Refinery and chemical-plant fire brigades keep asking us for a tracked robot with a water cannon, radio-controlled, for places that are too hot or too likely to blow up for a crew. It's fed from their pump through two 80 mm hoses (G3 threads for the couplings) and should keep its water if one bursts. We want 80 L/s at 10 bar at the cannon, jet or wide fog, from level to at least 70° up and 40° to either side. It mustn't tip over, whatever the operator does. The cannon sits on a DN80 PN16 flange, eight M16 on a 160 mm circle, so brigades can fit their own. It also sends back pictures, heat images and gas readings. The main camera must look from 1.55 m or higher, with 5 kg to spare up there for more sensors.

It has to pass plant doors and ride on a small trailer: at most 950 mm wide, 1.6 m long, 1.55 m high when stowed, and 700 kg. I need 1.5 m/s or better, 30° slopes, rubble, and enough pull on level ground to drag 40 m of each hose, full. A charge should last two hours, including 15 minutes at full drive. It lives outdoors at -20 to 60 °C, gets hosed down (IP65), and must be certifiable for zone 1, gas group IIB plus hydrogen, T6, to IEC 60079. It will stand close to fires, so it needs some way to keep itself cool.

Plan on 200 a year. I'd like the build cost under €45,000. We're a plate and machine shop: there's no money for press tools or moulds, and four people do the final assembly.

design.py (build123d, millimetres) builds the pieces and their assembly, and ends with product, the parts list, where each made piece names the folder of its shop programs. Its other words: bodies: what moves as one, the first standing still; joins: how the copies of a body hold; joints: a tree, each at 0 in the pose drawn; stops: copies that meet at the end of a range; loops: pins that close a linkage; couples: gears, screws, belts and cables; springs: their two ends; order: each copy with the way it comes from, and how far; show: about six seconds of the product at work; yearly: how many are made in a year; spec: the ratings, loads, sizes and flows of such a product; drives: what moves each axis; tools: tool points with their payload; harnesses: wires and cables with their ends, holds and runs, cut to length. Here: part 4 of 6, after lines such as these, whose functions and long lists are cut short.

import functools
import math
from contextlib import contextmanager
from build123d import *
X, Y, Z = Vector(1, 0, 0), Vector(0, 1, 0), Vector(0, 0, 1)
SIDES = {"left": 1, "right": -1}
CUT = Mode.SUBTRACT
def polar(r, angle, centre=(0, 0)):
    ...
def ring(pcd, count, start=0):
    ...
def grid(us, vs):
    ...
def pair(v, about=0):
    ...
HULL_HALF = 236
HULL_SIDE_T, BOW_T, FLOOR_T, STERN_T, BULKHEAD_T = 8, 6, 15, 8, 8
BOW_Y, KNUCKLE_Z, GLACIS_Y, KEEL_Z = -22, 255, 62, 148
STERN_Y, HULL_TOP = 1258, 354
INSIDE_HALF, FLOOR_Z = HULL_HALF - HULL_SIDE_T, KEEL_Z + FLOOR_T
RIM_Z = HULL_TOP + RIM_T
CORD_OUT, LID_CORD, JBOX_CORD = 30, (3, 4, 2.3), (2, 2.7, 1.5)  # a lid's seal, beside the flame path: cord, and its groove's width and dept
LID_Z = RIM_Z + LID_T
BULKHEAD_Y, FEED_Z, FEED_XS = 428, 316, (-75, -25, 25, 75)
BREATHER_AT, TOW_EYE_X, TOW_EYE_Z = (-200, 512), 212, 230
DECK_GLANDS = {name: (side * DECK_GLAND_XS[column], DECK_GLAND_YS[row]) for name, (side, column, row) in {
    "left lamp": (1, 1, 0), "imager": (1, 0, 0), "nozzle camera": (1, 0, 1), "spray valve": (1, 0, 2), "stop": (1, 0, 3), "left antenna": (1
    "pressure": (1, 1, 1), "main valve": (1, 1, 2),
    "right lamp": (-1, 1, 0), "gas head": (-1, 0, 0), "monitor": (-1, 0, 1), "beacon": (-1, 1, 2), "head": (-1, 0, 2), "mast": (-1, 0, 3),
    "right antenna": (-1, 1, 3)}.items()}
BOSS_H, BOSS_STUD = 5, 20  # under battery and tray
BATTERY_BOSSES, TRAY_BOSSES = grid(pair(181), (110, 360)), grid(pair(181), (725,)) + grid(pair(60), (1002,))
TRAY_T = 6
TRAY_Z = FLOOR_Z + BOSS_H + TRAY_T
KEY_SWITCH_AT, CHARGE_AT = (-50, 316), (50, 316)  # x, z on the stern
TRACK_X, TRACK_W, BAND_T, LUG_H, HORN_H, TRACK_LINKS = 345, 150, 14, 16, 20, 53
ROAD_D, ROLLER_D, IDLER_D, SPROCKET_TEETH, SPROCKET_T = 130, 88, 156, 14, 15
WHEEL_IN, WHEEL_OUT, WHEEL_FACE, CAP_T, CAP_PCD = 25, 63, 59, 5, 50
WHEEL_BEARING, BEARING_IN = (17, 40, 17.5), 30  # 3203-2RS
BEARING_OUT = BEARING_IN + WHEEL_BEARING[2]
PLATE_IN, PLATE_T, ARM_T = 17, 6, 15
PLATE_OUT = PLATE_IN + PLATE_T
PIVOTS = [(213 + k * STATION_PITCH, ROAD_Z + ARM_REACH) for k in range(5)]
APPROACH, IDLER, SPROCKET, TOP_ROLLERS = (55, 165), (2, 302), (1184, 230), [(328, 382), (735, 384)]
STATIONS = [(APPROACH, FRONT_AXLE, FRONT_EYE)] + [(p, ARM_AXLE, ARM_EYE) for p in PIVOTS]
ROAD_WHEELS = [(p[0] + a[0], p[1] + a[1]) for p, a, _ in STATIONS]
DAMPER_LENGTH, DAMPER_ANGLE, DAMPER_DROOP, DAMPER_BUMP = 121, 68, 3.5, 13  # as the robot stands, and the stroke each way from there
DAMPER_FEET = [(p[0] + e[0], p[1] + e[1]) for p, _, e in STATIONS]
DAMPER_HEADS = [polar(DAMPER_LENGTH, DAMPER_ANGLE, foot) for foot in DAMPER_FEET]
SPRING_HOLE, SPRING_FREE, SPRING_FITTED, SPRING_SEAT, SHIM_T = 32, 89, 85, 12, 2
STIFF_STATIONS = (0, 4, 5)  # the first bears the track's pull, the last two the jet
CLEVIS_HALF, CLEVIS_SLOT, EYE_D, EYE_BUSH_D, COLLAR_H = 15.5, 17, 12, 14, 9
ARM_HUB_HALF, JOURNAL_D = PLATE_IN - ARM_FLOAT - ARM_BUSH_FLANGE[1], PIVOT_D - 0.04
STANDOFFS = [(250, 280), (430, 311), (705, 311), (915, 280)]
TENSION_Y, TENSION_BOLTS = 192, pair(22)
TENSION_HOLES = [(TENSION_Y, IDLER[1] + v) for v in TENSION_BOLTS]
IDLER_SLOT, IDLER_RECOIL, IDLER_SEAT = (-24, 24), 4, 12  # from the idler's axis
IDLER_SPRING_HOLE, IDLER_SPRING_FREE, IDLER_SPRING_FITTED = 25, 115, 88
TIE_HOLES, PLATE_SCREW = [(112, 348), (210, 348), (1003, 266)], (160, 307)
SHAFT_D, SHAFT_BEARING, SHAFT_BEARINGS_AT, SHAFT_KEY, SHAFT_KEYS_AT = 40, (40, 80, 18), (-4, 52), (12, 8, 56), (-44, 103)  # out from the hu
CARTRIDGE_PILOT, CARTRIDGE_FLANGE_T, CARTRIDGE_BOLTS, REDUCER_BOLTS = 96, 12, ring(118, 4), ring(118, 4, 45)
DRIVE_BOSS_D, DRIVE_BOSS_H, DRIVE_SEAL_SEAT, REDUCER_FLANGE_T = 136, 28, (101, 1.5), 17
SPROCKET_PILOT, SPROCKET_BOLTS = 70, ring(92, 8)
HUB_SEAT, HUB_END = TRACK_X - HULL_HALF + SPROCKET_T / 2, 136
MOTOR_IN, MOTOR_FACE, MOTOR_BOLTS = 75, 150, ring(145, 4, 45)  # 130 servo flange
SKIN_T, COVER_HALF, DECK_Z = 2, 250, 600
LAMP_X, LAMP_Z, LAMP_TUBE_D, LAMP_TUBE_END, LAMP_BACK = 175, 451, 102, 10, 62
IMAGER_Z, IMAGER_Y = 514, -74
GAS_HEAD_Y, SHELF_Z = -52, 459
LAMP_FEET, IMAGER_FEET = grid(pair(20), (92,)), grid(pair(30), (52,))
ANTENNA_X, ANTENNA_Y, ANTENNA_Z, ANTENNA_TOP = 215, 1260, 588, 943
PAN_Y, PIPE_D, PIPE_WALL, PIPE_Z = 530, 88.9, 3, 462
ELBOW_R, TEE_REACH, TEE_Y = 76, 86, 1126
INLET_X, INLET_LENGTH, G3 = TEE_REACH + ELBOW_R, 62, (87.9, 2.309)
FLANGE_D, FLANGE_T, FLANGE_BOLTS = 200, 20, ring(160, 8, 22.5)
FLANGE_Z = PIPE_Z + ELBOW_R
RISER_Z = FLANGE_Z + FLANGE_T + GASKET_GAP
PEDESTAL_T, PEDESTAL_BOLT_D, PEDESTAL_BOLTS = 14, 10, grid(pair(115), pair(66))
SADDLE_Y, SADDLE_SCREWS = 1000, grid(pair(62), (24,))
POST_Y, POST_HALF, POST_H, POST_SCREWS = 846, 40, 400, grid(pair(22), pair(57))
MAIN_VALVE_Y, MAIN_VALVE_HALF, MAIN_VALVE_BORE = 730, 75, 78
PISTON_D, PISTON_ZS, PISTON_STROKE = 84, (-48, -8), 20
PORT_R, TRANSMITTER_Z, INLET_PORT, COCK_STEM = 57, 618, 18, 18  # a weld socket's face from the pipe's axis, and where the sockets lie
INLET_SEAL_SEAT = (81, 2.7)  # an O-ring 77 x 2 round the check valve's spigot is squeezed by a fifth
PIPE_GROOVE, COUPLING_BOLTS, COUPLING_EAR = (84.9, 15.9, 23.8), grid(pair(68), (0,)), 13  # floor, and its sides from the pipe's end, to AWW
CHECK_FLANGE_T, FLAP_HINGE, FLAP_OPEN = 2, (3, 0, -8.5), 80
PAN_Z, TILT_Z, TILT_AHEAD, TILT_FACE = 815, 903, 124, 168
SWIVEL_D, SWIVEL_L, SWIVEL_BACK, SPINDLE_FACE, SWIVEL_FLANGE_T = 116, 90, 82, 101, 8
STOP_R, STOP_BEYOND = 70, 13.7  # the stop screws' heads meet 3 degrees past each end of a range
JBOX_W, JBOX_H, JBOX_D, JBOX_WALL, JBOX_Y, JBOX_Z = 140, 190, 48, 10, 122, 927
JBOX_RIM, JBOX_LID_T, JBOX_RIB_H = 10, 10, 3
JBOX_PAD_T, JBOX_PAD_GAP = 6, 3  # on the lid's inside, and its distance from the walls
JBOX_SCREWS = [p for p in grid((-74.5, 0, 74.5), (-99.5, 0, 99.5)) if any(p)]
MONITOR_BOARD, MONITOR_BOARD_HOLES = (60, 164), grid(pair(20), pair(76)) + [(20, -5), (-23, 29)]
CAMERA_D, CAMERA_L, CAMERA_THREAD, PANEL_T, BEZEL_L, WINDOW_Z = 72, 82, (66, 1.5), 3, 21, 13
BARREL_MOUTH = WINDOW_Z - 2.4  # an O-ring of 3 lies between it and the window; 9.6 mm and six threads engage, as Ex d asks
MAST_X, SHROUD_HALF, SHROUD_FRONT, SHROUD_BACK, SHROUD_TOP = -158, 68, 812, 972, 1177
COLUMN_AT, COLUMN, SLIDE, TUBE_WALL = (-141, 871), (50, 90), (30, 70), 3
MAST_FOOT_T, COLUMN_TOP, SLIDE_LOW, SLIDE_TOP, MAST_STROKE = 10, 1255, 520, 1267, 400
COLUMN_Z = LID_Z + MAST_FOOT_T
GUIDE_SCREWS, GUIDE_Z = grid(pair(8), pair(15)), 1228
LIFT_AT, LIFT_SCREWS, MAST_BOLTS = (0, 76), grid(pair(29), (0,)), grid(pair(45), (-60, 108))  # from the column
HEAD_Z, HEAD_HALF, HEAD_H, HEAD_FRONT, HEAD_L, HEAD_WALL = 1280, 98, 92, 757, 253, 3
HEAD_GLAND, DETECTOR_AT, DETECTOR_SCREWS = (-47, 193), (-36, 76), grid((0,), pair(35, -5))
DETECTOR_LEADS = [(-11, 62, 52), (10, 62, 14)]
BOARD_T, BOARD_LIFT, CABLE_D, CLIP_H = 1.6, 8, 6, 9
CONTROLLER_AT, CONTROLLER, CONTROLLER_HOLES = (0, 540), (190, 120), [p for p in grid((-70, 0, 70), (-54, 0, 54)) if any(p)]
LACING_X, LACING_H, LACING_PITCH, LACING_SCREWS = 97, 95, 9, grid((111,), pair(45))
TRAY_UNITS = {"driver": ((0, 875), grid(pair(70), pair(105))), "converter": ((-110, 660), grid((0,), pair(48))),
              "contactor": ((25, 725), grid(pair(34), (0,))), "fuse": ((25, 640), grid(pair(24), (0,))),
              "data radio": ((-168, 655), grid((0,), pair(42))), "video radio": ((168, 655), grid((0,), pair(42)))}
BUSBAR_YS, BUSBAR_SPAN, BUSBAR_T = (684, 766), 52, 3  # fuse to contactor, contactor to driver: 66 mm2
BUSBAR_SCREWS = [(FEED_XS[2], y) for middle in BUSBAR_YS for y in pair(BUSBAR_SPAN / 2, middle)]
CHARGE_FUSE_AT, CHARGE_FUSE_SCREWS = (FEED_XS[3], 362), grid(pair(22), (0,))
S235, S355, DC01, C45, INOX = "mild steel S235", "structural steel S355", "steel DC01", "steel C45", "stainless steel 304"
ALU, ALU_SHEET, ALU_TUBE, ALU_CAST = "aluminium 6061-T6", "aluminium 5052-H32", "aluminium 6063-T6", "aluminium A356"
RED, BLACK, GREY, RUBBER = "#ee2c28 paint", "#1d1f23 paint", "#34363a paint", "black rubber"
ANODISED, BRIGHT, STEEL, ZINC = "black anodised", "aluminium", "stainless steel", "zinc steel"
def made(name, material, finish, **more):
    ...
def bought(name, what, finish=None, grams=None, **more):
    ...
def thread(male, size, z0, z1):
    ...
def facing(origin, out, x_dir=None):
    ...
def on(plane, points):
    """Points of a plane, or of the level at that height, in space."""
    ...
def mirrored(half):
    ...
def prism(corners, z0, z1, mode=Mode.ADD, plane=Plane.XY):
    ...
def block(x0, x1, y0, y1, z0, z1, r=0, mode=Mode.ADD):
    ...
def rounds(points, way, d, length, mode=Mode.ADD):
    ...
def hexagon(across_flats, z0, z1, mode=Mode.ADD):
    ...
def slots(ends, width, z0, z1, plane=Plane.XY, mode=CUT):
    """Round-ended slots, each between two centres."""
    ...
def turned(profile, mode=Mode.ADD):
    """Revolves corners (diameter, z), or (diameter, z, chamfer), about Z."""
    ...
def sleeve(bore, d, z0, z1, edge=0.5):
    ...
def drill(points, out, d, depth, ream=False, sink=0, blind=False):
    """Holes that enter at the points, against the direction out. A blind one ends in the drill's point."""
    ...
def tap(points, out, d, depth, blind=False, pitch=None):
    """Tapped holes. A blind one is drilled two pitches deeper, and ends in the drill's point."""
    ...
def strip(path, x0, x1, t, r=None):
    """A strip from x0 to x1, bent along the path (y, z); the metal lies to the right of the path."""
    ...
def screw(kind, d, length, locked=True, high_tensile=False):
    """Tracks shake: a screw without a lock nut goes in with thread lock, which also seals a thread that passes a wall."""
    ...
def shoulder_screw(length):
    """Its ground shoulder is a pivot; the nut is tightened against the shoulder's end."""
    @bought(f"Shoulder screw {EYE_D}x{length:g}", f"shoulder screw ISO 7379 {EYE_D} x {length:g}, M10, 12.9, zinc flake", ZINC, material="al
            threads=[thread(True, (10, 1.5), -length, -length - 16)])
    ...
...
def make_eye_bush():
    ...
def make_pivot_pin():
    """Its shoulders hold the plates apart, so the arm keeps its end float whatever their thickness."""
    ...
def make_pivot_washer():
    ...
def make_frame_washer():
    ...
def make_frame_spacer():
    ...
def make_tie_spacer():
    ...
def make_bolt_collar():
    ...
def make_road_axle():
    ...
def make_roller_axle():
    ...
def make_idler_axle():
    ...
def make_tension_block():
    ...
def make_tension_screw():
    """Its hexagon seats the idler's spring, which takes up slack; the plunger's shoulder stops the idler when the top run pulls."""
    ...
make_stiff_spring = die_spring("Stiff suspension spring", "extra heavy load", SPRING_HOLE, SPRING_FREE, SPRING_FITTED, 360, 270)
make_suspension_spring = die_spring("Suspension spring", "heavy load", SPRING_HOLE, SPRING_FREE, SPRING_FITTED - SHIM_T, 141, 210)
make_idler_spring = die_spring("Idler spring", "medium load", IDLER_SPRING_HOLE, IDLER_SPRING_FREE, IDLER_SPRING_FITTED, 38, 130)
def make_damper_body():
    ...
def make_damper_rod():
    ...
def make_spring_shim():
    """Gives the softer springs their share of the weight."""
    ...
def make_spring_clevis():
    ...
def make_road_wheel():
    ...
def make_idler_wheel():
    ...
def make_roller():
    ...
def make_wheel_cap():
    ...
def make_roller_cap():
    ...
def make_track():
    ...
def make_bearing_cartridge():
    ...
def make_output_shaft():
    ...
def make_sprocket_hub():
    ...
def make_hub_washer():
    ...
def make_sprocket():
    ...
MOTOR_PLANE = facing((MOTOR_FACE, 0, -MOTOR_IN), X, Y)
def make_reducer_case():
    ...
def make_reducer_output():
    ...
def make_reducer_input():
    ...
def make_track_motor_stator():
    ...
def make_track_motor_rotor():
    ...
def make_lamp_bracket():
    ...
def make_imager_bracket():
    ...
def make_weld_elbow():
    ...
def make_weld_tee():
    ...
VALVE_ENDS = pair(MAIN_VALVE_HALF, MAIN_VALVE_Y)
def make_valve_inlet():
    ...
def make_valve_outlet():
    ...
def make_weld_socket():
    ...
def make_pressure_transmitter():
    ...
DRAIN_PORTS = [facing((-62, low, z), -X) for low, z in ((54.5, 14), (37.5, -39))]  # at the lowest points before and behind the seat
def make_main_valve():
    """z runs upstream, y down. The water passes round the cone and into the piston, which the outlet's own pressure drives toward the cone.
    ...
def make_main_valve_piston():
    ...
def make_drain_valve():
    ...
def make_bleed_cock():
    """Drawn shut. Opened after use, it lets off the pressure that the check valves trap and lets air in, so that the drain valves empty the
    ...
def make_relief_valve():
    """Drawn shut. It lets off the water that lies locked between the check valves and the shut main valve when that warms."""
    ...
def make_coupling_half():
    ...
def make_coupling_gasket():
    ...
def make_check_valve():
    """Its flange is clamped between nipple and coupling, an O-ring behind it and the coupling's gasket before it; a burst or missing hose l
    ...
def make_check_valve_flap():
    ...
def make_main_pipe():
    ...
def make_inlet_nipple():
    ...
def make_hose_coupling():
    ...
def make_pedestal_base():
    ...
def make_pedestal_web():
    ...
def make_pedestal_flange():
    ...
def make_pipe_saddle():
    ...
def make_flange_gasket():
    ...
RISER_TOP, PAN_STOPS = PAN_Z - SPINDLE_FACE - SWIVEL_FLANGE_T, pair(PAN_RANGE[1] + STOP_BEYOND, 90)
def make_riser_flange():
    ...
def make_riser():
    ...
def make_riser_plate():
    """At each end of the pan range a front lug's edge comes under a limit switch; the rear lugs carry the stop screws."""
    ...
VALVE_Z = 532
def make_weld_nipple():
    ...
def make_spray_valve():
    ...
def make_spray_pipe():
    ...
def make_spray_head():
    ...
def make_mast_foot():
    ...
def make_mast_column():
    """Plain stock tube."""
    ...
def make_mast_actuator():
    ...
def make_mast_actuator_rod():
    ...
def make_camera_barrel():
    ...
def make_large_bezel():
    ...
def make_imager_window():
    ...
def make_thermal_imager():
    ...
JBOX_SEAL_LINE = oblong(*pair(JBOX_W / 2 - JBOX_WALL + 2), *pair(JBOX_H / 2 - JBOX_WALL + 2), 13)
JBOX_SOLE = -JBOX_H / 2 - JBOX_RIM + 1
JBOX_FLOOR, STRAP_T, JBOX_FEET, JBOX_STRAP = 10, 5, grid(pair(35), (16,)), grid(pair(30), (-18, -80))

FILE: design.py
@made("Junction box lid", ALU, ANODISED)
def make_junction_box_lid():
    """The pad on its inside keeps it from bulging and prying on its screws in an explosion; these are of class 12.9, tightened to 5.5 N m."""
    inset = JBOX_WALL + JBOX_PAD_GAP
    with BuildPart() as p:
        block(*pair(JBOX_W / 2 + JBOX_RIM), *pair(JBOX_H / 2 + JBOX_RIM), 0, JBOX_LID_T, 5)
        block(*pair(JBOX_W / 2 - inset), *pair(JBOX_H / 2 - inset), -JBOX_PAD_T, 0, 8)
        for x in (-45, 0, 45):
            block(*pair(17, x), -84, 84, JBOX_LID_T - JBOX_RIB_H, JBOX_LID_T, 9, CUT)
        cord_groove(JBOX_SEAL_LINE, JBOX_CORD)
        drill(on(JBOX_LID_T, JBOX_SCREWS), Z, 5.5, JBOX_LID_T)
    return p.part


@made("Junction box bracket", INOX, BLACK)
def make_junction_box_bracket():
    top = JBOX_Z + JBOX_SOLE - PAN_Z
    with BuildPart() as p:
        strip([(SWIVEL_BACK, -SWIVEL_L), (SWIVEL_BACK, top), (JBOX_Y, top)], -50, 50, STRAP_T)
        drill([(x, SWIVEL_BACK + STRAP_T, z) for x, z in JBOX_STRAP], Y, 6.6, STRAP_T)
        drill([(x, JBOX_Y - z, top) for x, z in JBOX_FEET], Z, 6.6, STRAP_T)
    return p.part


make_gland, make_power_gland = gland(16, CABLE_D), gland(20, 10.1)


@bought("Breather", "sintered breather M16 x 1.5 with membrane vent and O-ring, Ex d, IP66", STEEL, 30, threads=[thread(True, (16, 1.5), 0, -10)])
def make_breather():
    with BuildPart() as p:
        sleeve(0, 16, -10, 1)
        hexagon(22, 0, 12)
    return p.part


@bought("Gland nut", "gland lock nut M16 x 1.5", "black plastic", 2)
def make_gland_nut():
    with BuildPart() as p:
        hexagon(22, 0, 5)
        tap([(0, 0, 5)], Z, 16, 5, pitch=1.5)
    return p.part


@bought("Panel nut", "panel nut M22 x 1", "black plastic", 3)
def make_panel_nut():
    with BuildPart() as p:
        hexagon(27, 0, 5)
        tap([(0, 0, 5)], Z, 22, 5, pitch=1)
    return p.part


PANEL_DEPTH = 34
PANEL_THREAD, ENTRY_THREAD = ([thread(True, size, 0, -PANEL_DEPTH)] for size in ((22, 1), (20, 1.5)))


def panel_unit(front, d=22):
    """A unit for a 22 mm panel hole (IEC 60947-5-1), or for a threaded entry."""
    turned([(0, -PANEL_DEPTH), (d, -PANEL_DEPTH), (d, 0)] + front)


@bought("Emergency stop button", "emergency stop button 22 mm, latching, normally closed, Ex d with a potted cable, 24 V 3 A", "#d01818 plastic", 70, threads=PANEL_THREAD)
def make_stop_button():
    with BuildPart() as p:
        panel_unit([(30, 0), (30, 10), (20, 10), (20, 18), (40, 18), (40, 30, 5), (0, 30)])
    return p.part


@bought("Key switch", "key switch, M20 x 1.5 body, Ex d, 60 V 2 A", STEEL, 80, threads=ENTRY_THREAD)
def make_key_switch():
    with BuildPart() as p:
        panel_unit([(30, 0), (30, 10, 2), (0, 10)], 20)
        block(-1, 1, -5, 5, 4, 10, mode=CUT)
    return p.part


@bought("Charging socket", "charging socket, M20 x 1.5 body, Ex d, 2 poles, 60 V 10 A, with screw cap", STEEL, 90, threads=ENTRY_THREAD)
def make_charging_socket():
    with BuildPart() as p:
        panel_unit([(34, 0), (34, 4), (30, 4), (30, 22, 2), (0, 22)], 20)
    return p.part


@bought("Beacon", "LED warning lamp 22 mm, red dome, Ex m with a potted cable, 24 V 1 W", "#c01010 plastic", 40, threads=PANEL_THREAD)
def make_beacon():
    with BuildPart() as p:
        panel_unit([(32, 0), (32, 8), (28, 8), (28, 30), (0, 30)])
        with Locations((0, 0, 30)):
            Sphere(13.9)
    return p.part


@bought("Antenna", "glass-fibre whip antenna on a spring foot M16 x 1.5 and SMA socket", "black plastic", 180, threads=[thread(True, (16, 1.5), 0, -10)])
def make_antenna():
    top = ANTENNA_TOP - ANTENNA_Z
    with BuildPart() as p:
        turned([(0, -10), (16, -10), (16, 0), (24, 0), (24, 14, 2), (18, 14), (16, top - 10), (18, top - 10), (18, top, 2), (0, top)])
    return p.part


HEADLAMP, LAMP_WELL = "LED spot lamp 24 V 15 W, Ex m, aluminium case", 42


@bought("Headlamp", HEADLAMP, BLACK, 465)
def make_headlamp():
    with BuildPart() as p:
        turned([(0, 0), (76, 0, 3), (76, 44), (92, 48), (92, 64, 2), (72, 64), (72, 56), (64, 56), (64, LAMP_WELL), (0, LAMP_WELL)])
        tap(on(0, grid(pair(24), (0,))), -Z, 6, 14)
    return p.part


@bought("Headlamp reflector", HEADLAMP, "chrome", 12)
def make_headlamp_reflector():
    with BuildPart() as p:
        turned([(20, LAMP_WELL), (64, LAMP_WELL), (64, 56), (60, 56), (40, LAMP_WELL + 3), (18, LAMP_WELL + 3), (18, LAMP_WELL + 2), (20, LAMP_WELL + 2)])
        rounds(on(LAMP_WELL + 3, ring(30, 4, 45)), Z, 4, 1.5)
    return p.part


@bought("Headlamp emitter", HEADLAMP, "#dfe060 plastic", 3)
def make_headlamp_emitter():
    with BuildPart() as p:
        turned([(0, LAMP_WELL), (20, LAMP_WELL), (20, LAMP_WELL + 2), (18, LAMP_WELL + 2), (18, LAMP_WELL + 4, 0.5), (0, LAMP_WELL + 4)])
    return p.part


@bought("Headlamp lens", HEADLAMP, "clear", 60, material="glass")
def make_headlamp_lens():
    with BuildPart() as p:
        turned([(0, 56), (72, 56), (72, 62), (56, 67), (30, 70), (0, 71)])
    return p.part


@bought("Gas head", "combustible gas detector head, Ex d, 24 V 2 W, CAN", STEEL, 650)
def make_gas_head():
    with BuildPart() as p:
        turned([(0, -115), (50, -115, 2), (50, -109), (47, -109), (47, -107), (50, -107), (50, 0, 2), (0, 0)])
        tap(on(0, grid(pair(15), (0,))), Z, 5, 12)
    return p.part


@bought("Gas detector", "six-gas detector module with sampling pump, 24 V 4 W, CAN, Ex d ib, IP65, with two potted cables, the second a loop-through", "dark grey plastic", 420)
def make_gas_detector():
    with BuildPart() as p:
        block(-29, 29, -60, 50, 0, 66, 4)
        rounds([(x, -60, z) for x, z in grid((-18, 0, 18), (30, 52))], -Y, 16, 8)
        rounds(DETECTOR_LEADS, -Y, 16, 12)
        tap(on(0, DETECTOR_SCREWS), -Z, 4, 10)
    return p.part


BATTERY_Z, BATTERY_STEP = FLOOR_Z + BOSS_H, 320


@bought("Battery", "lithium battery pack 48 V 80 Ah with protection (BMS), precharge and thermistor", "#2b4f8c paint", 38000)
def make_battery():
    with BuildPart() as p:
        prism([(72, 0), (398, 0), (398, FEED_Z - BATTERY_Z - 12), (BATTERY_STEP, FEED_Z - BATTERY_Z - 12), (BATTERY_STEP, 206), (72, 206)], -168, 168, plane=Plane.YZ)
        block(-194, 194, 90, 380, 0, 4, 5)
        rounds(on(FEED_Z - BATTERY_Z - 12, grid(FEED_XS[1:3], (BATTERY_STEP + 18,))), Z, 22, 8)
        drill(on(4, BATTERY_BOSSES), Z, 10, 4)
        tap(on(206, grid(pair(150), (225,))), Z, 8, 14)  # for lifting eyes
        tap(on(FEED_Z - BATTERY_Z - 12, shifted(CHARGE_FUSE_SCREWS, CHARGE_FUSE_AT)), Z, 4, 8)
    return p.part

@made("Electronics tray", ALU_SHEET, BRIGHT)
def make_electronics_tray():
    with BuildPart() as p:
        prism(mirrored([(195, 470, 8), (195, 745, 8), (88, 760, 8), (88, 1016, 8)]), 0, TRAY_T)
        drill(on(TRAY_T, TRAY_BOSSES), Z, 10, TRAY_T)
        tap(on(TRAY_T, shifted(CONTROLLER_HOLES, CONTROLLER_AT)), Z, 3, TRAY_T)
        tap(on(TRAY_T, [q for middle, screws in TRAY_UNITS.values() for q in shifted(screws, middle)] + shifted(mirrored(LACING_SCREWS), CONTROLLER_AT)), Z, 4, TRAY_T)
    return p.part


@made("Lacing bar", ALU_SHEET, BRIGHT)
def make_lacing_bar():
    with BuildPart() as p:
        strip([(LACING_X + 22, 0), (LACING_X, 0), (LACING_X, LACING_H)], -64, 64, SKIN_T)
        slots([grid(((k + 0.5) * LACING_PITCH,), pair(2, LACING_H - 8)) for k in range(-7, 7)], 3, -LACING_X - SKIN_T, -LACING_X, Plane.XZ)
        drill([(v, u, SKIN_T) for u, v in LACING_SCREWS], Z, 4.5, SKIN_T)
    return p.part


def tray_unit(name, width, length, height):
    """A case on a 4 mm foot that reaches past its screws, with M8 terminals where a busbar ends on it."""
    (x, y), screws = TRAY_UNITS[name]
    block(*pair(width / 2), *pair(length / 2), 0, height, 3)
    block(*pair(max(width / 2, screws[-1][0] + 6)), *pair(max(length / 2, screws[-1][1] + 6)), 0, 4, 3)
    drill(on(4, screws), Z, 4.5, 4)
    if terminals := [(u, v) for u, v in shifted(BUSBAR_SCREWS, (-x, -y)) if abs(u) < width / 2 and abs(v) < length / 2]:
        tap(on(height, terminals), Z, 8, 12)


@bought("Traction driver", "two-channel brushless servo driver 48 V, 2 x 80 A (150 A peak), CAN with terminator, brake outputs, inrush limiter", ANODISED, 2600)
def make_traction_driver():
    with BuildPart() as p:
        tray_unit("driver", 160, 194, 50)
    return p.part


@bought("Converter", "isolated DC/DC converter 48 V to 24 V 400 W, constant-current limiting", BRIGHT, 560)
def make_converter():
    with BuildPart() as p:
        tray_unit("converter", 60, 82, 40)
    return p.part


@bought("Contactor", "sealed DC contactor 200 A, coil 24 V 4 W", "black plastic", 430)
def make_contactor():
    with BuildPart() as p:
        tray_unit("contactor", 54, 58, 50)
    return p.part


@bought("Main fuse", "bolt-down fuse 200 A 58 V, slow, and a 10 A branch fuse, in their holder", "black plastic", 110)
def make_main_fuse():
    with BuildPart() as p:
        tray_unit("fuse", 34, 60, 50)
    return p.part


@made("Busbar", "copper", "tin")
def make_busbar():
    with BuildPart() as p:
        block(-11, 11, *pair(BUSBAR_SPAN / 2 + 11), 0, BUSBAR_T, 3)
        drill(on(BUSBAR_T, grid((0,), pair(BUSBAR_SPAN / 2))), Z, 9, BUSBAR_T)
    return p.part


@bought("Charge fuse", "charge protector: fuse 10 A 80 V DC and ideal diode, potted", "black plastic", 60)
def make_charge_fuse():
    """On the pack itself; the diode keeps the charging socket dead."""
    with BuildPart() as p:
        block(-16, 16, -20, 20, 0, 24, 3)
        block(-28, 28, -7, 7, 0, 4, 3)
        drill(on(4, CHARGE_FUSE_SCREWS), Z, 4.5, 4)
    return p.part


@bought("Data radio", "data radio module 433 MHz, 24 V 3 W, CAN, SMA socket", BRIGHT, 140)
def make_data_radio():
    with BuildPart() as p:
        tray_unit("data radio", 44, 70, 24)
    return p.part


@bought("Video radio", "COFDM video transmitter 24 V 8 W, SMA socket", BRIGHT, 190)
def make_video_radio():
    with BuildPart() as p:
        tray_unit("video radio", 44, 70, 24)
    return p.part


def bare_board(size, holes):
    with BuildPart() as p:
        block(*pair(size[0] / 2), *pair(size[1] / 2), 0, BOARD_T)
        drill(on(BOARD_T, holes), Z, 3.2, BOARD_T)
    return p.part


@made("Controller board", "FR4", "green")
def make_controller_board():
    return bare_board(CONTROLLER, CONTROLLER_HOLES)


@made("Monitor board", "FR4", "green")
def make_monitor_board():
    return bare_board(MONITOR_BOARD, MONITOR_BOARD_HOLES)


PLUG_END, SPLITTER = 52, (36, 16, 12)


@bought("Cable splitter", "resin-cast Y splice for one 5 mm and two 3.5 mm cables, Ex m, IP68", "black plastic", 9)
def make_cable_splitter():
    with BuildPart() as p:
        block(*pair(SPLITTER[0] / 2), *pair(SPLITTER[1] / 2), 0, SPLITTER[2], 2)
    return p.part


def connector(socket_name, plug_name, what):
    @bought(socket_name, f"flameproof Ex d panel socket, potted, {what}, IP67, M16 x 1.5 body", ANODISED, 24, threads=[thread(True, (16, 1.5), 0, -10), thread(True, (12, 1), 14, 4)])
    def make_panel_socket():
        with BuildPart() as p:
            turned([(0, -10), (16, -10), (16, 0), (24, 0), (24, 4), (12, 4), (12, 14), (0, 14)])
        return p.part

    @bought(plug_name, f"flameproof Ex d cable plug, {what}, IP67, with strain relief and locking screw", ANODISED, 36)
    def make_cable_plug():
        with BuildPart() as p:
            turned([(0, 4), (24, 4, 1), (24, 22, 1), (19, 22), (19, 38), (15, 38), (10, PLUG_END), (0, PLUG_END)])
            tap([(0, 0, 4)], -Z, 12, 12, pitch=1)
        return p.part
    return make_panel_socket, make_cable_plug


CONNECTORS = connector("Panel socket", "Cable plug", "M12 A-coded, 5 poles, 4 A"), connector("Supply socket", "Supply plug", "M12 power T-coded, 4 poles, 12 A")


# ==== Putting it together: each copy with its place, its body and its step
PLACES, BODIES, JOINS, ORDER = {}, {"frame": []}, [], []
JOINTS, STOPS, LOOPS, COUPLES, SPRINGS, DRIVES = [], [], [], [], [], []
BENCH = [(ORDER, "frame")]
HOME = Location()


def at(origin, out=Z, x_dir=None):
    return facing(origin, out, x_dir).location


def across(x, point, way=1):
    """A place at (y, z) whose own z points along x, to the left or the right."""
    return at((x, *point), X * way, Y * way)


def spot(place, *point):
    return (place * Pos(*point)).position


def heading(place, way=Z):
    return spot(place, *way) - place.position


def copy_of(maker, place, body=None):
    PLACES.setdefault(maker.title, []).append(place)
    name = f"{maker.title}-{len(PLACES[maker.title])}"
    BODIES.setdefault(body or BENCH[-1][1], []).append(name)
    return name


def step(names, way, travel, **words):
    BENCH[-1][0].append({"put": names, **({"from": way, "travel": travel} if BENCH[-1][0] and not {"path", "in_place"} & set(words) else {}), **words})


def put(maker, *places, body=None, way=None, travel=60, fast=None, **words):
    """One step: copies come in against their own z, or from way. fast: (copy, kind of join)."""
    names = [copy_of(maker, place, body) for place in places]
    step(names, heading(places[0]) if way is None else way, travel, **words)
    if fast:
        JOINS.extend([name, *fast] for name in names)
    return names[0] if len(names) == 1 else names


def put_unit(makers, place, bodies, way=None, travel=60):
    names = [copy_of(maker, place, body) for maker, body in zip(makers, bodies)]
    step(names, heading(place) if way is None else way, travel)
    return names


def fasten(maker, place, points=((0, 0),), z=0, body=None, singly=False):
    for some in [[point] for point in points] if singly else [points]:
        put(maker, *[place * Pos(*point, z) for point in some], body=body, travel=maker.length + 2)


@contextmanager
def group(name, way=Z, travel=100, body=None, **words):
    """Steps that are done aside; then the whole is put in."""
    BENCH.append(([], body or BENCH[-1][1]))
    yield
    steps = BENCH.pop()[0]
    BENCH[-1][0].append({"group": name, "steps": steps})
    step(["@" + name], way, travel, **words)


def joint(name, kind, parent, origin, axis, **words):
    JOINTS.append({"name": name, "type": kind, "on": parent, "moves": name, "at": origin, "axis": axis, **words})


def build_hull():
    """Bevelled, MAG welded through all round and stress relieved; the rim and the drive bosses are machined afterwards."""
    floor = put(make_hull_floor, Pos(0, 0, KEEL_Z))
    put(make_floor_boss, *[Pos(*q, FLOOR_Z) for q in BATTERY_BOSSES + TRAY_BOSSES], fast=(floor, "weld"))
    bow = put(make_bow_plate, HOME, way=-Y, fast=(floor, "weld"))
    put(make_blind_cap, *[at((x, BOW_Y + BOW_T, z), Y) for x, z in BOW_SCREWS], fast=(bow, "weld"))
    stern = put(make_stern_plate, at((0, STERN_Y, 0), -Y), way=Z, fast=(floor, "weld"))
    put(make_entry_boss, *[at((x, STERN_Y, z), Y) for x, z in (KEY_SWITCH_AT, CHARGE_AT)], fast=(stern, "weld"))
    put(make_tow_eye, *[across(x, (STERN_Y, TOW_EYE_Z)) for x in pair(TOW_EYE_X)], way=Y, fast=(stern, "weld"))
    bulkhead = put(make_bulkhead, at((0, BULKHEAD_Y + BULKHEAD_T, 0), -Y), way=Z, travel=240, fast=(floor, "weld"))
    walls = []
    for side in SIDES.values():
        walls.append(put(make_hull_side, across(side * (INSIDE_HALF + HULL_SIDE_T / 2) - HULL_SIDE_T / 2, (0, 0)), way=X * side, fast=(floor, "weld")))
        put(make_drive_boss, at((side * HULL_HALF, *SPROCKET), X * side, -Y), fast=(walls[-1], "weld"))
        put(make_frame_standoff, *[across(side * HULL_HALF, q, side) for q in STANDOFFS], fast=(walls[-1], "weld"))
    rim = put(make_hull_rim, Pos(0, 0, HULL_TOP))
    weld(*grid(walls, (bow, bulkhead, stern)), *grid((rim,), (bow, bulkhead, stern, *walls)))


def build_drive(name, side):
    out, turning, rotor = X * side, f"{name} sprocket", f"{name} motor rotor"
    here = at((side * HULL_HALF, *SPROCKET), out, -Y)
    motor = at(spot(here, *MOTOR_PLANE.origin), -Y, Z)
    with group(f"{name} gearmotor", path=[out * -8, Z * 30, out * -37, Y * -45, Z * 230]):
        unit = [copy_of(make_reducer_case, here), copy_of(make_reducer_output, here, turning), copy_of(make_reducer_input, motor, rotor)]
        step(unit, Z, 0)
        halves = put_unit((make_track_motor_stator, make_track_motor_rotor), motor, (None, rotor), travel=70)
        fasten(screw("Cap", 8, 25), motor, MOTOR_BOLTS, 12)
    with group(f"{name} cartridge", out, 100):
        cartridge = put(make_bearing_cartridge, here)
        with group(f"{name} shaft", -out, 160):
            shaft = put(make_output_shaft, here, body=turning)
            for z, way in zip(SHAFT_BEARINGS_AT, (-out, out)):
                inner, outer = put_unit(shaft_bearing, here * Pos(0, 0, z), (turning, None), way, 110)
                JOINS.extend([[inner, shaft, "press"], [outer, cartridge, "press"]])
            put(make_shaft_key, *[here * at((SHAFT_D / 2 - 5, 0, z), X, Z) for z in SHAFT_KEYS_AT], body=turning, travel=40)
        put(make_shaft_seal, here * Pos(0, 0, 75), travel=70, fast=(cartridge, "press"))
        put(make_cartridge_seal, here * Pos(0, 0, DRIVE_BOSS_H - DRIVE_SEAL_SEAT[1] / 2), way=-out, travel=120, fast=(cartridge, "press"))  # stretched over the pilot
    fasten(screw("Cap", 10, 25), here, CARTRIDGE_BOLTS, DRIVE_BOSS_H + CARTRIDGE_FLANGE_T)
    put(screw("Cap", 10, 40), *[here * at((*q, -HULL_SIDE_T - REDUCER_FLANGE_T), -Z) for q in REDUCER_BOLTS], path=[out * -160, Y * -60, Z * 240])
    with group(turning, out, 80, turning):
        put(make_sprocket_hub, here)
        sprocket = put(make_sprocket, here * Pos(0, 0, HUB_SEAT - SPROCKET_T), way=-out)
        fasten(screw("Cap", 8, 25), here, SPROCKET_BOLTS, HUB_SEAT + 12)
    put(make_hub_washer, here * Pos(0, 0, HUB_END), body=turning)
    fasten(screw("Hexagon", 12, 30), here, z=HUB_END + 6, body=turning)
    joint(turning, "hinge", "frame", here.position, X)
    joint(rotor, "hinge", "frame", motor.position, Y)
    COUPLES.append({"follows": rotor, "drive": turning, "ratio": 25 * side, "between": [unit[2], unit[1]], "unit": True})
    DRIVES.append({"joint": turning, "by": halves, "rated": 215, "peak": 430, "speed": 720, "brake": True})
    return sprocket


def swing(pivot, foot, head):
    """The angles at which an arm has drawn its damper out, and closed it."""
    a, b = math.dist(pivot, foot), math.dist(pivot, head)
    corner = lambda length: math.degrees(math.acos((a * a + b * b - length * length) / (2 * a * b)))
    return [round(corner(DAMPER_LENGTH) - corner(DAMPER_LENGTH + change), 2) for change in (DAMPER_DROOP, -DAMPER_BUMP)]


def build_station(name, k, x, out):
    """An arm with its hub, bushes and axle, and its coil-over damper."""
    pivot, foot, head = STATIONS[k][0], DAMPER_FEET[k], DAMPER_HEADS[k]
    swinging, damper, rod = (f"{name} {part} {k + 1}" for part in ("arm", "damper", "damper rod"))
    with group(swinging, out, 90, swinging):
        lever = put(make_swing_arm if k else make_front_arm, across(x, pivot))
        hub = put(make_arm_hub, across(x, pivot), fast=(lever, "weld"))
        for way in (1, -1):
            put(make_arm_bush, across(x + way * ARM_HUB_HALF, pivot, way), fast=(hub, "press"))
        put(make_eye_bush, across(x, foot), fast=(lever, "press"))
        put(make_road_axle, across(x, ROAD_WHEELS[k]), travel=80, fast=(lever, "press"))
        down = (Vector(x, *foot) - Vector(x, *head)).normalized()
        here = at((x, *head), down, X)
        with group(damper, -down, 50):
            halves = put_unit((make_damper_body, make_damper_rod), here, (damper, rod))
            make_spring, seat = (make_stiff_spring, SPRING_SEAT) if k in STIFF_STATIONS else (make_suspension_spring, SPRING_SEAT + SHIM_T)
            if k not in STIFF_STATIONS:
                put(make_spring_shim, here * Pos(0, 0, SPRING_SEAT), body=damper, travel=90)
            spring = put(make_spring, here * Pos(0, 0, seat), body="frame", travel=90)
            put(make_spring_clevis, here, body=rod, travel=20)
    joint(swinging, "hinge", "frame", (x, *pivot), X, range=swing(pivot, foot, head))
    joint(damper, "hinge", "frame", (x, *head), X)
    joint(rod, "slide", damper, (x, *head), -down)
    LOOPS.append({"between": [rod, swinging], "at": (x, *foot), "axis": X})
    STOPS.extend({"joint": swinging, "at": angle, "between": halves[::-1]} for angle in swing(pivot, foot, head))
    SPRINGS.append({"copy": spring, "from": [damper, spot(here, 0, 0, seat)], "to": [rod, spot(here, 0, 0, SPRING_SEAT + SPRING_FITTED)]})


def build_wheel(name, carrier, here, make_wheel, make_cap):
    with group(name, heading(here), 40, name):
        rim = put(make_wheel, here)
        outer = put_unit(wheel_bearing, here * Pos(0, 0, BEARING_IN), (carrier, name), travel=40)[1]
        JOINS.append([outer, rim, "press"])
    put(make_axle_nut, here * Pos(0, 0, BEARING_OUT), body=carrier, travel=20)
    put(make_cap, here, body=name, travel=20)
    fasten(screw("Countersunk", 4, 12), here, ring(CAP_PCD, 4, 20), WHEEL_FACE + CAP_T, name)
    joint(name, "hinge", carrier, spot(here, 0, 0, (BEARING_IN + BEARING_OUT) / 2), X)
    return name, rim


def build_tensioner(name, x, out):
    """The idler's axle slides in the plates' slots, and its spring pushes it into the track with 1,030 N."""
    sliding, seat = f"{name} idler axle", IDLER[0] + IDLER_SEAT
    along = lambda y, way=Y: at((x, y, IDLER[1]), way)
    with group(f"{name} tensioner", out, 90):
        adjuster = put(make_tension_screw, along(seat + IDLER_SPRING_FITTED))
        put(make_tension_nut, along(TENSION_Y - 10, -Y), way=Y)
        put(make_tension_block, across(x, (TENSION_Y, IDLER[1])), way=Y)
        spring = put(make_idler_spring, along(seat), way=-Y, travel=150)
        axle_ = put(make_idler_axle, across(x, IDLER), body=sliding, way=-Y)
    joint(sliding, "slide", "frame", (x, *IDLER), Y, range=[IDLER_SLOT[0], IDLER_RECOIL])
    STOPS.extend({"joint": sliding, "at": end, "between": [axle_, stop]} for end, stop in ((IDLER_SLOT[0], f"Frame plate-{len(PLACES['Frame plate'])}"), (IDLER_RECOIL, adjuster)))
    SPRINGS.append({"copy": spring, "from": ["frame", (x, seat + IDLER_SPRING_FITTED, IDLER[1])], "to": [sliding, (x, seat, IDLER[1])]})
    return sliding


def build_track_frame(name, side):
    x, out, wheels = side * TRACK_X, X * side, []
    outward = lambda point, u=0: across(x + side * u, point, side)
    inward = lambda point, u=0: across(x - side * u, point, -side)
    bolted = DAMPER_HEADS + TENSION_HOLES + TIE_HOLES
    with group(f"{name} track frame", out, 200):
        put(make_frame_plate, across(x - side * (PLATE_IN + PLATE_T / 2) - PLATE_T / 2, (0, 0)))
        put(make_pivot_pin, *map(outward, PIVOTS))
        put(make_pivot_washer, *[inward(q, PLATE_OUT) for q in PIVOTS])
        put(screw("Button", 8, 16), *[inward(q, PLATE_OUT + 5) for q in PIVOTS])
        put(make_roller_axle, *map(outward, TOP_ROLLERS + [APPROACH]))
        for k in range(len(STATIONS)):
            build_station(name, k, x, out)
        sliding = build_tensioner(name, x, out)
        put(make_frame_spacer, *map(outward, STANDOFFS))
        put(make_tie_spacer, *map(outward, TIE_HOLES))
        put(make_frame_plate, across(x + side * (PLATE_IN + PLATE_T / 2) - PLATE_T / 2, (0, 0)), way=out)
        put(make_pivot_washer, *[outward(q, PLATE_OUT) for q in PIVOTS])
        put(screw("Button", 8, 16), *[outward(q, PLATE_OUT + 5) for q in PIVOTS])
        put(make_bolt_collar, *[outward(q, PLATE_OUT) for q in bolted])
        put(screw("Cap", 10, 70, False), *[outward(q, PLATE_OUT + COLLAR_H) for q in TENSION_HOLES + TIE_HOLES], travel=75)
        fasten(screw("Cap", 6, 8), outward(PLATE_SCREW, PLATE_OUT))  # closes the hole through which the tension screw is oiled
        put(shoulder_screw(2 * PLATE_OUT + COLLAR_H), *[outward(q, PLATE_OUT + COLLAR_H) for q in DAMPER_HEADS], travel=75)
        put(make_lock_nut, *[inward(q, PLATE_OUT) for q in bolted])
        for k, foot in enumerate(DAMPER_FEET):
            rod = f"{name} damper rod {k + 1}"
            put(make_bolt_collar, outward(foot, CLEVIS_HALF), body=rod)
            put(shoulder_screw(2 * CLEVIS_HALF + COLLAR_H), outward(foot, CLEVIS_HALF + COLLAR_H), body=rod)
            put(make_lock_nut, inward(foot, CLEVIS_HALF), body=rod)
        stations = [(f"road wheel {k + 1}", f"{name} arm {k + 1}", q, make_road_wheel, make_wheel_cap) for k, q in enumerate(ROAD_WHEELS)]
        stations += [(f"roller {k + 1}", "frame", q, make_roller, make_roller_cap) for k, q in enumerate([APPROACH] + TOP_ROLLERS)]
        for title, carrier, point, *makers in stations + [("idler", sliding, IDLER, make_idler_wheel, make_wheel_cap)]:
            for where, place in (("inner", inward), ("outer", outward)):
                wheels.append(build_wheel(f"{name} {where} {title}", carrier, place(point), *makers))
    put(make_frame_washer, *[outward(q, PLATE_OUT) for q in STANDOFFS])
    put(screw("Hexagon", 12, 70), *[outward(q, PLATE_OUT + 5) for q in STANDOFFS], travel=75)
    return wheels


def lay_track(name, side, sprocket, wheels):
    track = put(make_track, across(side * TRACK_X, (0, 0)), in_place="wound")
    COUPLES.extend({"follows": body, "drive": f"{name} sprocket", "between": [rim, sprocket], "belt": track} for body, rim in wheels)


def weld(*pairs):
    JOINS.extend([a, b, "weld"] for a, b in pairs)


def mount_board(maker, place, holes):
    put(make_board_spacer, *[place * Pos(*q) for q in holes], travel=8)
    put(maker, place * Pos(0, 0, BOARD_LIFT))
    fasten(screw("Cap", 3, 6), place, holes, BOARD_LIFT + BOARD_T)


def mount_unit(maker, name, travel=60):
    middle, screws = TRAY_UNITS[name]
    put(maker, Pos(*middle, TRAY_Z), travel=travel)
    fasten(screw("Cap", 4, 10), Pos(*middle, TRAY_Z), screws, 4)


def mount_in_panel(maker, place, thickness, make_nut=make_panel_nut, then=()):
    put(maker, place, travel=40)
    put(make_nut, place * Pos(0, 0, -thickness) * Rot(180, 0, 0), path=[heading(place) * -(PANEL_DEPTH if make_nut is make_panel_nut else 10), *then])


def build_tray():
    with group("tray", path=[Z * 20, Y * 190, Z * 240]):
        put(make_electronics_tray, Pos(0, 0, TRAY_Z - TRAY_T))
        mount_board(make_controller_board, Pos(*CONTROLLER_AT, TRAY_Z), CONTROLLER_HOLES)
        for maker, name in ((make_converter, "converter"), (make_contactor, "contactor"), (make_main_fuse, "fuse"), (make_data_radio, "data radio"), (make_video_radio, "video radio")):
            mount_unit(maker, name)
        for side in SIDES.values():
            put(make_lacing_bar, Pos(*CONTROLLER_AT, TRAY_Z) * Rot(0, 0, -90 * side))
        fasten(screw("Cap", 4, 8), Pos(*CONTROLLER_AT, TRAY_Z), mirrored(LACING_SCREWS), SKIN_T)
    fasten(make_nut_m8, HOME, TRAY_BOSSES, TRAY_Z)


GLANDS, CLIPS, UNIT_TOP = {}, {}, TRAY_Z + 50
LID_CLIPS = {"battery": {"left lamp": (190, 270), "right lamp": (-190, 270), "imager": (90, 260), "gas head": (-90, 260)},
             "drive": {"left antenna": (200, 930), "right antenna": (-200, 1040), "mast": (-66, 810)}}
LID_STUDS = {"battery": IMAGER_FEET + [q for x in pair(LAMP_X) for q in shifted(LAMP_FEET, (x, 0))],
             "drive": shifted(SADDLE_SCREWS, (0, SADDLE_Y)) + shifted(MAST_BOLTS, COLUMN_AT)}


def clip(name, origin, out, along, base, body=None):
    """A clip bonded to the copy base; notes where its cable lies."""
    CLIPS[name] = {"by": put(make_cable_clip, at(origin, out, along), body=body, travel=10, fast=(base, "glue")), "at": Vector(origin) + out * CLIP_H, "along": along}


def feed(name, place, maker=make_gland, nut_behind=0, then=()):
    GLANDS[name] = {"by": put(maker, place, path=[heading(place) * 15, *then]), "at": spot(place, 0, 0, 8.5), "along": heading(place)}
    if nut_behind:
        put(make_gland_nut, place * Pos(0, 0, -nut_behind) * Rot(180, 0, 0), travel=10)


def fit_entries():
    """While the hull is empty."""
    for name, x, maker in zip(("key", "minus", "plus", "charge"), FEED_XS, (make_gland, make_power_gland, make_power_gland, make_gland)):
        feed(name, at((x, BULKHEAD_Y + BULKHEAD_T, FEED_Z), Y), maker, then=[Y * 240, Z * 110])
    put(make_breather, Pos(*BREATHER_AT, RIM_Z), travel=12)
    for name, point in DECK_GLANDS.items():
        feed(name, Pos(*point, RIM_Z))

def close_hull():
    for maker, (x, z) in ((make_key_switch, KEY_SWITCH_AT), (make_charging_socket, CHARGE_AT)):
        put(maker, at((x, STERN_Y + ENTRY_BOSS_H, z), Y), travel=40)
    mount_unit(make_traction_driver, "driver", 240)
    from_above = [Z * 30, Y * 30, Z * 150]
    put(make_busbar, *[Pos(FEED_XS[2], y, UNIT_TOP) for y in BUSBAR_YS], path=from_above)
    level = UNIT_TOP + BUSBAR_T
    for maker in (make_busbar_washer, make_conical_washer, screw("Cap", 8, 20)):  # DIN 43673: the cone's 0.6 of travel keeps the preload as the copper settles
        put(maker, *[Pos(*q, level) for q in BUSBAR_SCREWS], path=from_above)
        level += maker.length
    for name, x in (("key", -14), ("charge", 14)):
        clip(name, (x, 915, UNIT_TOP), Z, Y, "Traction driver-1")
    with group("battery", Z, 240):
        put(make_battery, Pos(0, 0, BATTERY_Z))
        put(make_charge_fuse, Pos(*CHARGE_FUSE_AT, FEED_Z - 12))
        fasten(screw("Cap", 4, 10), Pos(*CHARGE_FUSE_AT, FEED_Z - 12), CHARGE_FUSE_SCREWS, 4)
    fasten(make_nut_m8, HOME, BATTERY_BOSSES, BATTERY_Z + 4)
    for bay, make_lid in (("battery", make_battery_lid), ("drive", make_drive_lid)):
        with group(f"{bay} lid"):  # what stands on a lid is held by welded studs, so no hole passes the wall
            cover = put(make_lid, Pos(0, 0, RIM_Z))
            put(make_weld_stud, *[Pos(*q, LID_Z) for q in LID_STUDS[bay]], fast=(cover, "weld"))
            put(lid_seal(f"{bay.capitalize()} lid", hatch(bay, CORD_OUT), LID_CORD), Pos(0, 0, RIM_Z), way=-Z, fast=(cover, "glue"))
        fasten(make_lid_seal, HOME, lid_screws(bay), LID_Z)
        fasten(screw("Cap", 8, 25, high_tensile=True), HOME, lid_screws(bay), LID_Z + make_lid_seal.length)
        for name, point in LID_CLIPS[bay].items():
            clip(name, (*point, LID_Z), Z, Y if bay == "drive" else -Y, cover)


INLET_END, FLAPS = TEE_Y + ELBOW_R + INLET_LENGTH, {name: [f"{name} inlet flap {k}" for k in (1, 2)] for name in SIDES}


def build_inlet(name, here):
    put(make_inlet_seal, here * Pos(0, 0, -INLET_SEAL_SEAT[1] / 2), travel=10)
    unit = [copy_of(make_check_valve, here)]
    for flap, place in zip(FLAPS[name], (here, here * Rot(0, 0, 180))):
        unit.append(copy_of(make_check_valve_flap, place, flap))
        joint(flap, "hinge", "frame", spot(place, *FLAP_HINGE), heading(place, Y), range=[0, FLAP_OPEN], holds_by="load")
        STOPS.extend({"joint": flap, "at": angle, "between": [unit[-1], unit[0]]} for angle in (0, FLAP_OPEN))
    step(unit, Y, 30)
    put(make_hose_coupling, here * Pos(0, 0, CHECK_FLANGE_T))


def build_manifold():
    axis, gauge = Pos(0, PAN_Y, 0), at((0, PAN_Y - PORT_R, TRANSMITTER_Z), -Y)  # four bores and a bend behind the valve, where the pressure has recovered
    inlet_port = lambda side: at((side * (INLET_X - PORT_R), TEE_Y + ELBOW_R + INLET_PORT, PIPE_Z), X * -side, Z * side)
    along = lambda y, way=Y: at((0, y, PIPE_Z), way)
    with group("manifold"):
        base = put(make_pedestal_base, axis * Pos(0, 0, RIM_Z))
        webs = [put(make_pedestal_web, across(x, (PAN_Y, 0)), way=Z, fast=(base, "weld")) for x in pair(53)]
        with group("pedestal bend"):
            flange = put(make_pedestal_flange, axis * Pos(0, 0, FLANGE_Z))
            bend = put(make_weld_elbow, at((0, PAN_Y, FLANGE_Z), -Z, Y), fast=(flange, "weld"))
            outlet = put(make_valve_outlet, along(VALVE_ENDS[0]), fast=(bend, "weld"))
        weld(*[(flange, web) for web in webs])
        put(make_coupling_gasket, along(VALVE_ENDS[0]), fast=(outlet, "press"))  # stretched over the pipe
        halves = put_unit((make_main_valve, make_main_valve_piston), along(MAIN_VALVE_Y), (None, "main valve"))
        put(make_coupling_gasket, along(VALVE_ENDS[1]), fast=(halves[0], "press"))
        with group("pipework", Y):
            inlet = put(make_valve_inlet, along(VALVE_ENDS[1], -Y))
            pipe = put(make_main_pipe, Pos(0, 0, PIPE_Z), way=Y, fast=(inlet, "weld"))
            tee = put(make_weld_tee, Pos(0, TEE_Y, PIPE_Z), way=Y, fast=(pipe, "weld"))
            for side in SIDES.values():
                bend = put(make_weld_elbow, at((side * TEE_REACH, TEE_Y, PIPE_Z), X * side, Y), fast=(tee, "weld"))
                nipple = put(make_inlet_nipple, at((side * INLET_X, TEE_Y + ELBOW_R, PIPE_Z), Y, X * -side), fast=(bend, "weld"))
                put(make_weld_socket, inlet_port(side), travel=20, fast=(nipple, "weld"))
            put(make_weld_nipple, Pos(0, POST_Y, VALVE_Z), fast=(inlet, "weld"))
            put(make_pipe_saddle, Pos(0, SADDLE_Y, 0), way=-Z, fast=(pipe, "weld"))
        put(make_drain_valve, *[along(MAIN_VALVE_Y) * port.location for port in DRAIN_PORTS], travel=12)
        for maker, side in ((make_bleed_cock, 1), (make_relief_valve, -1)):
            put(maker, inlet_port(side), travel=12)
        for y in VALVE_ENDS:  # with the front one undone, all that crosses the drive lid lifts off, and the monitor stays
            above, below = (Pos(0, y, PIPE_Z) * Rot(0, turn, 0) for turn in (0, 180))
            for place in (above, below):
                put(make_coupling_half, place)
            fasten(screw("Cap", 10, 40, False), above, COUPLING_BOLTS, COUPLING_EAR)
            fasten(make_lock_nut, below, COUPLING_BOLTS, COUPLING_EAR)
        for name, side in SIDES.items():
            build_inlet(name, at((side * INLET_X, INLET_END, PIPE_Z), Y))
    joint("main valve", "slide", "frame", (0, MAIN_VALVE_Y + sum(PISTON_ZS) / 2, PIPE_Z), Y, range=[0, PISTON_STROKE])
    STOPS.extend({"joint": "main valve", "at": end, "between": halves[::-1]} for end in (0, PISTON_STROKE))
    DRIVES.append({"joint": "main valve", "by": halves, "rated": 380, "peak": 760, "speed": 200})  # 5 and 10 bar on the piston's end
    fasten(screw("Cap", PEDESTAL_BOLT_D, 25), axis, PEDESTAL_BOLTS, RIM_Z + PEDESTAL_T)
    fasten(make_nut_m8, Pos(0, SADDLE_Y, 0), SADDLE_SCREWS, LID_Z + 4)
    put(make_flange_gasket, axis * Pos(0, 0, FLANGE_Z + FLANGE_T))
    with group("riser"):
        foot = put(make_riser_flange, axis * Pos(0, 0, RISER_Z))
        riser = put(make_riser, axis * Pos(0, 0, RISER_Z + FLANGE_T), fast=(foot, "weld"))
        put(make_weld_socket, gauge, fast=(riser, "weld"))
        put(make_riser_plate, axis * Pos(0, 0, RISER_TOP), fast=(riser, "weld"))
        fasten(make_stop_screw, axis, [polar(STOP_R, a) for a in PAN_STOPS], RISER_TOP + SWIVEL_FLANGE_T)
    fasten(screw("Hexagon", 16, 40), axis, FLANGE_BOLTS, RISER_Z + FLANGE_T, singly=True)
    put(make_pressure_transmitter, gauge, travel=14)
    for maker, z in ((make_spray_valve, 0), (make_spray_pipe, 54), (make_spray_head, 430)):
        put(maker, Pos(0, POST_Y, VALVE_Z + z))


def build_camera(name, here, make_core, make_window, make_bezel, path=None):
    """The barrel comes from behind its panel; the bezel clamps it there, and presses its cemented window onto the O-ring."""
    with group(name, path=path or [heading(here) * -60]):
        barrel = put(make_camera_barrel, here)
        put(make_core, here, travel=90, fast=(barrel, "glue"))  # bedded in heat-conducting silicone
        put(make_window_seal, here * Pos(0, 0, (BARREL_MOUTH + WINDOW_Z) / 2), travel=10)
        feed(name + " barrel", here * Pos(0, 0, -CAMERA_L) * Rot(180, 0, 0))
    with group(name + " bezel", heading(here), 30):
        rim = put(make_bezel, here)
        put(make_window, here, way=-heading(here), fast=(rim, "glue"))


def build_nose_gear():
    with group("nose sensors"):
        put(make_imager_bracket, HOME)
        put(make_gas_head, Pos(0, GAS_HEAD_Y, SHELF_Z), way=-Z)
        fasten(screw("Button", 5, 12), Pos(0, GAS_HEAD_Y, SHELF_Z), grid(pair(15), (0,)), PANEL_T)
        build_camera("imager", at((0, IMAGER_Y, IMAGER_Z), -Y), make_thermal_imager, make_imager_window, make_large_bezel)
    fasten(make_nut_m8, HOME, IMAGER_FEET, LID_Z + PANEL_T)
    for name, side in SIDES.items():
        with group(f"{name} lamp"):
            put(make_lamp_bracket, Pos(side * LAMP_X, 0, 0))
            put_unit((make_headlamp, make_headlamp_emitter, make_headlamp_reflector, make_headlamp_lens), at((side * LAMP_X, LAMP_BACK, LAMP_Z), -Y), [None] * 4)
            fasten(screw("Cap", 6, 12), at((side * LAMP_X, LAMP_BACK + 3, LAMP_Z), Y), grid(pair(24), (0,)))
        fasten(make_nut_m8, Pos(side * LAMP_X, 0, 0), LAMP_FEET, LID_Z + 3)


COLUMN_PLACE, HEAD_PLACE = Pos(*COLUMN_AT, 0), Pos(MAST_X, HEAD_FRONT, HEAD_Z)


def build_mast():
    lift = COLUMN_PLACE * Pos(*LIFT_AT, COLUMN_Z)
    with group("mast column"):
        foot = put(make_mast_foot, COLUMN_PLACE * Pos(0, 0, LID_Z))
        column = put(make_mast_column, COLUMN_PLACE, fast=(foot, "weld"))
        for name, y, z, along in (("column foot", 35, 640, Z), ("column middle", 35, 810, Z), ("column top", 35, 980, Z), ("loop", -35, 980, -Z)):
            clip(name, spot(COLUMN_PLACE, -COLUMN[0] / 2, y, z), -X, along, column)
        halves = put_unit((make_mast_actuator, make_mast_actuator_rod), lift, (None, "mast"))
        fasten(screw("Cap", 6, 16), lift, LIFT_SCREWS, 8)
    fasten(make_nut_m8, COLUMN_PLACE, MAST_BOLTS, COLUMN_Z)
    joint("mast", "slide", "frame", (*COLUMN_AT, GUIDE_Z), Z, range=[0, MAST_STROKE])
    STOPS.extend({"joint": "mast", "at": end, "between": halves[::-1]} for end in (0, MAST_STROKE))
    DRIVES.append({"joint": "mast", "by": halves, "rated": 500, "peak": 700, "speed": 20, "brake": True})
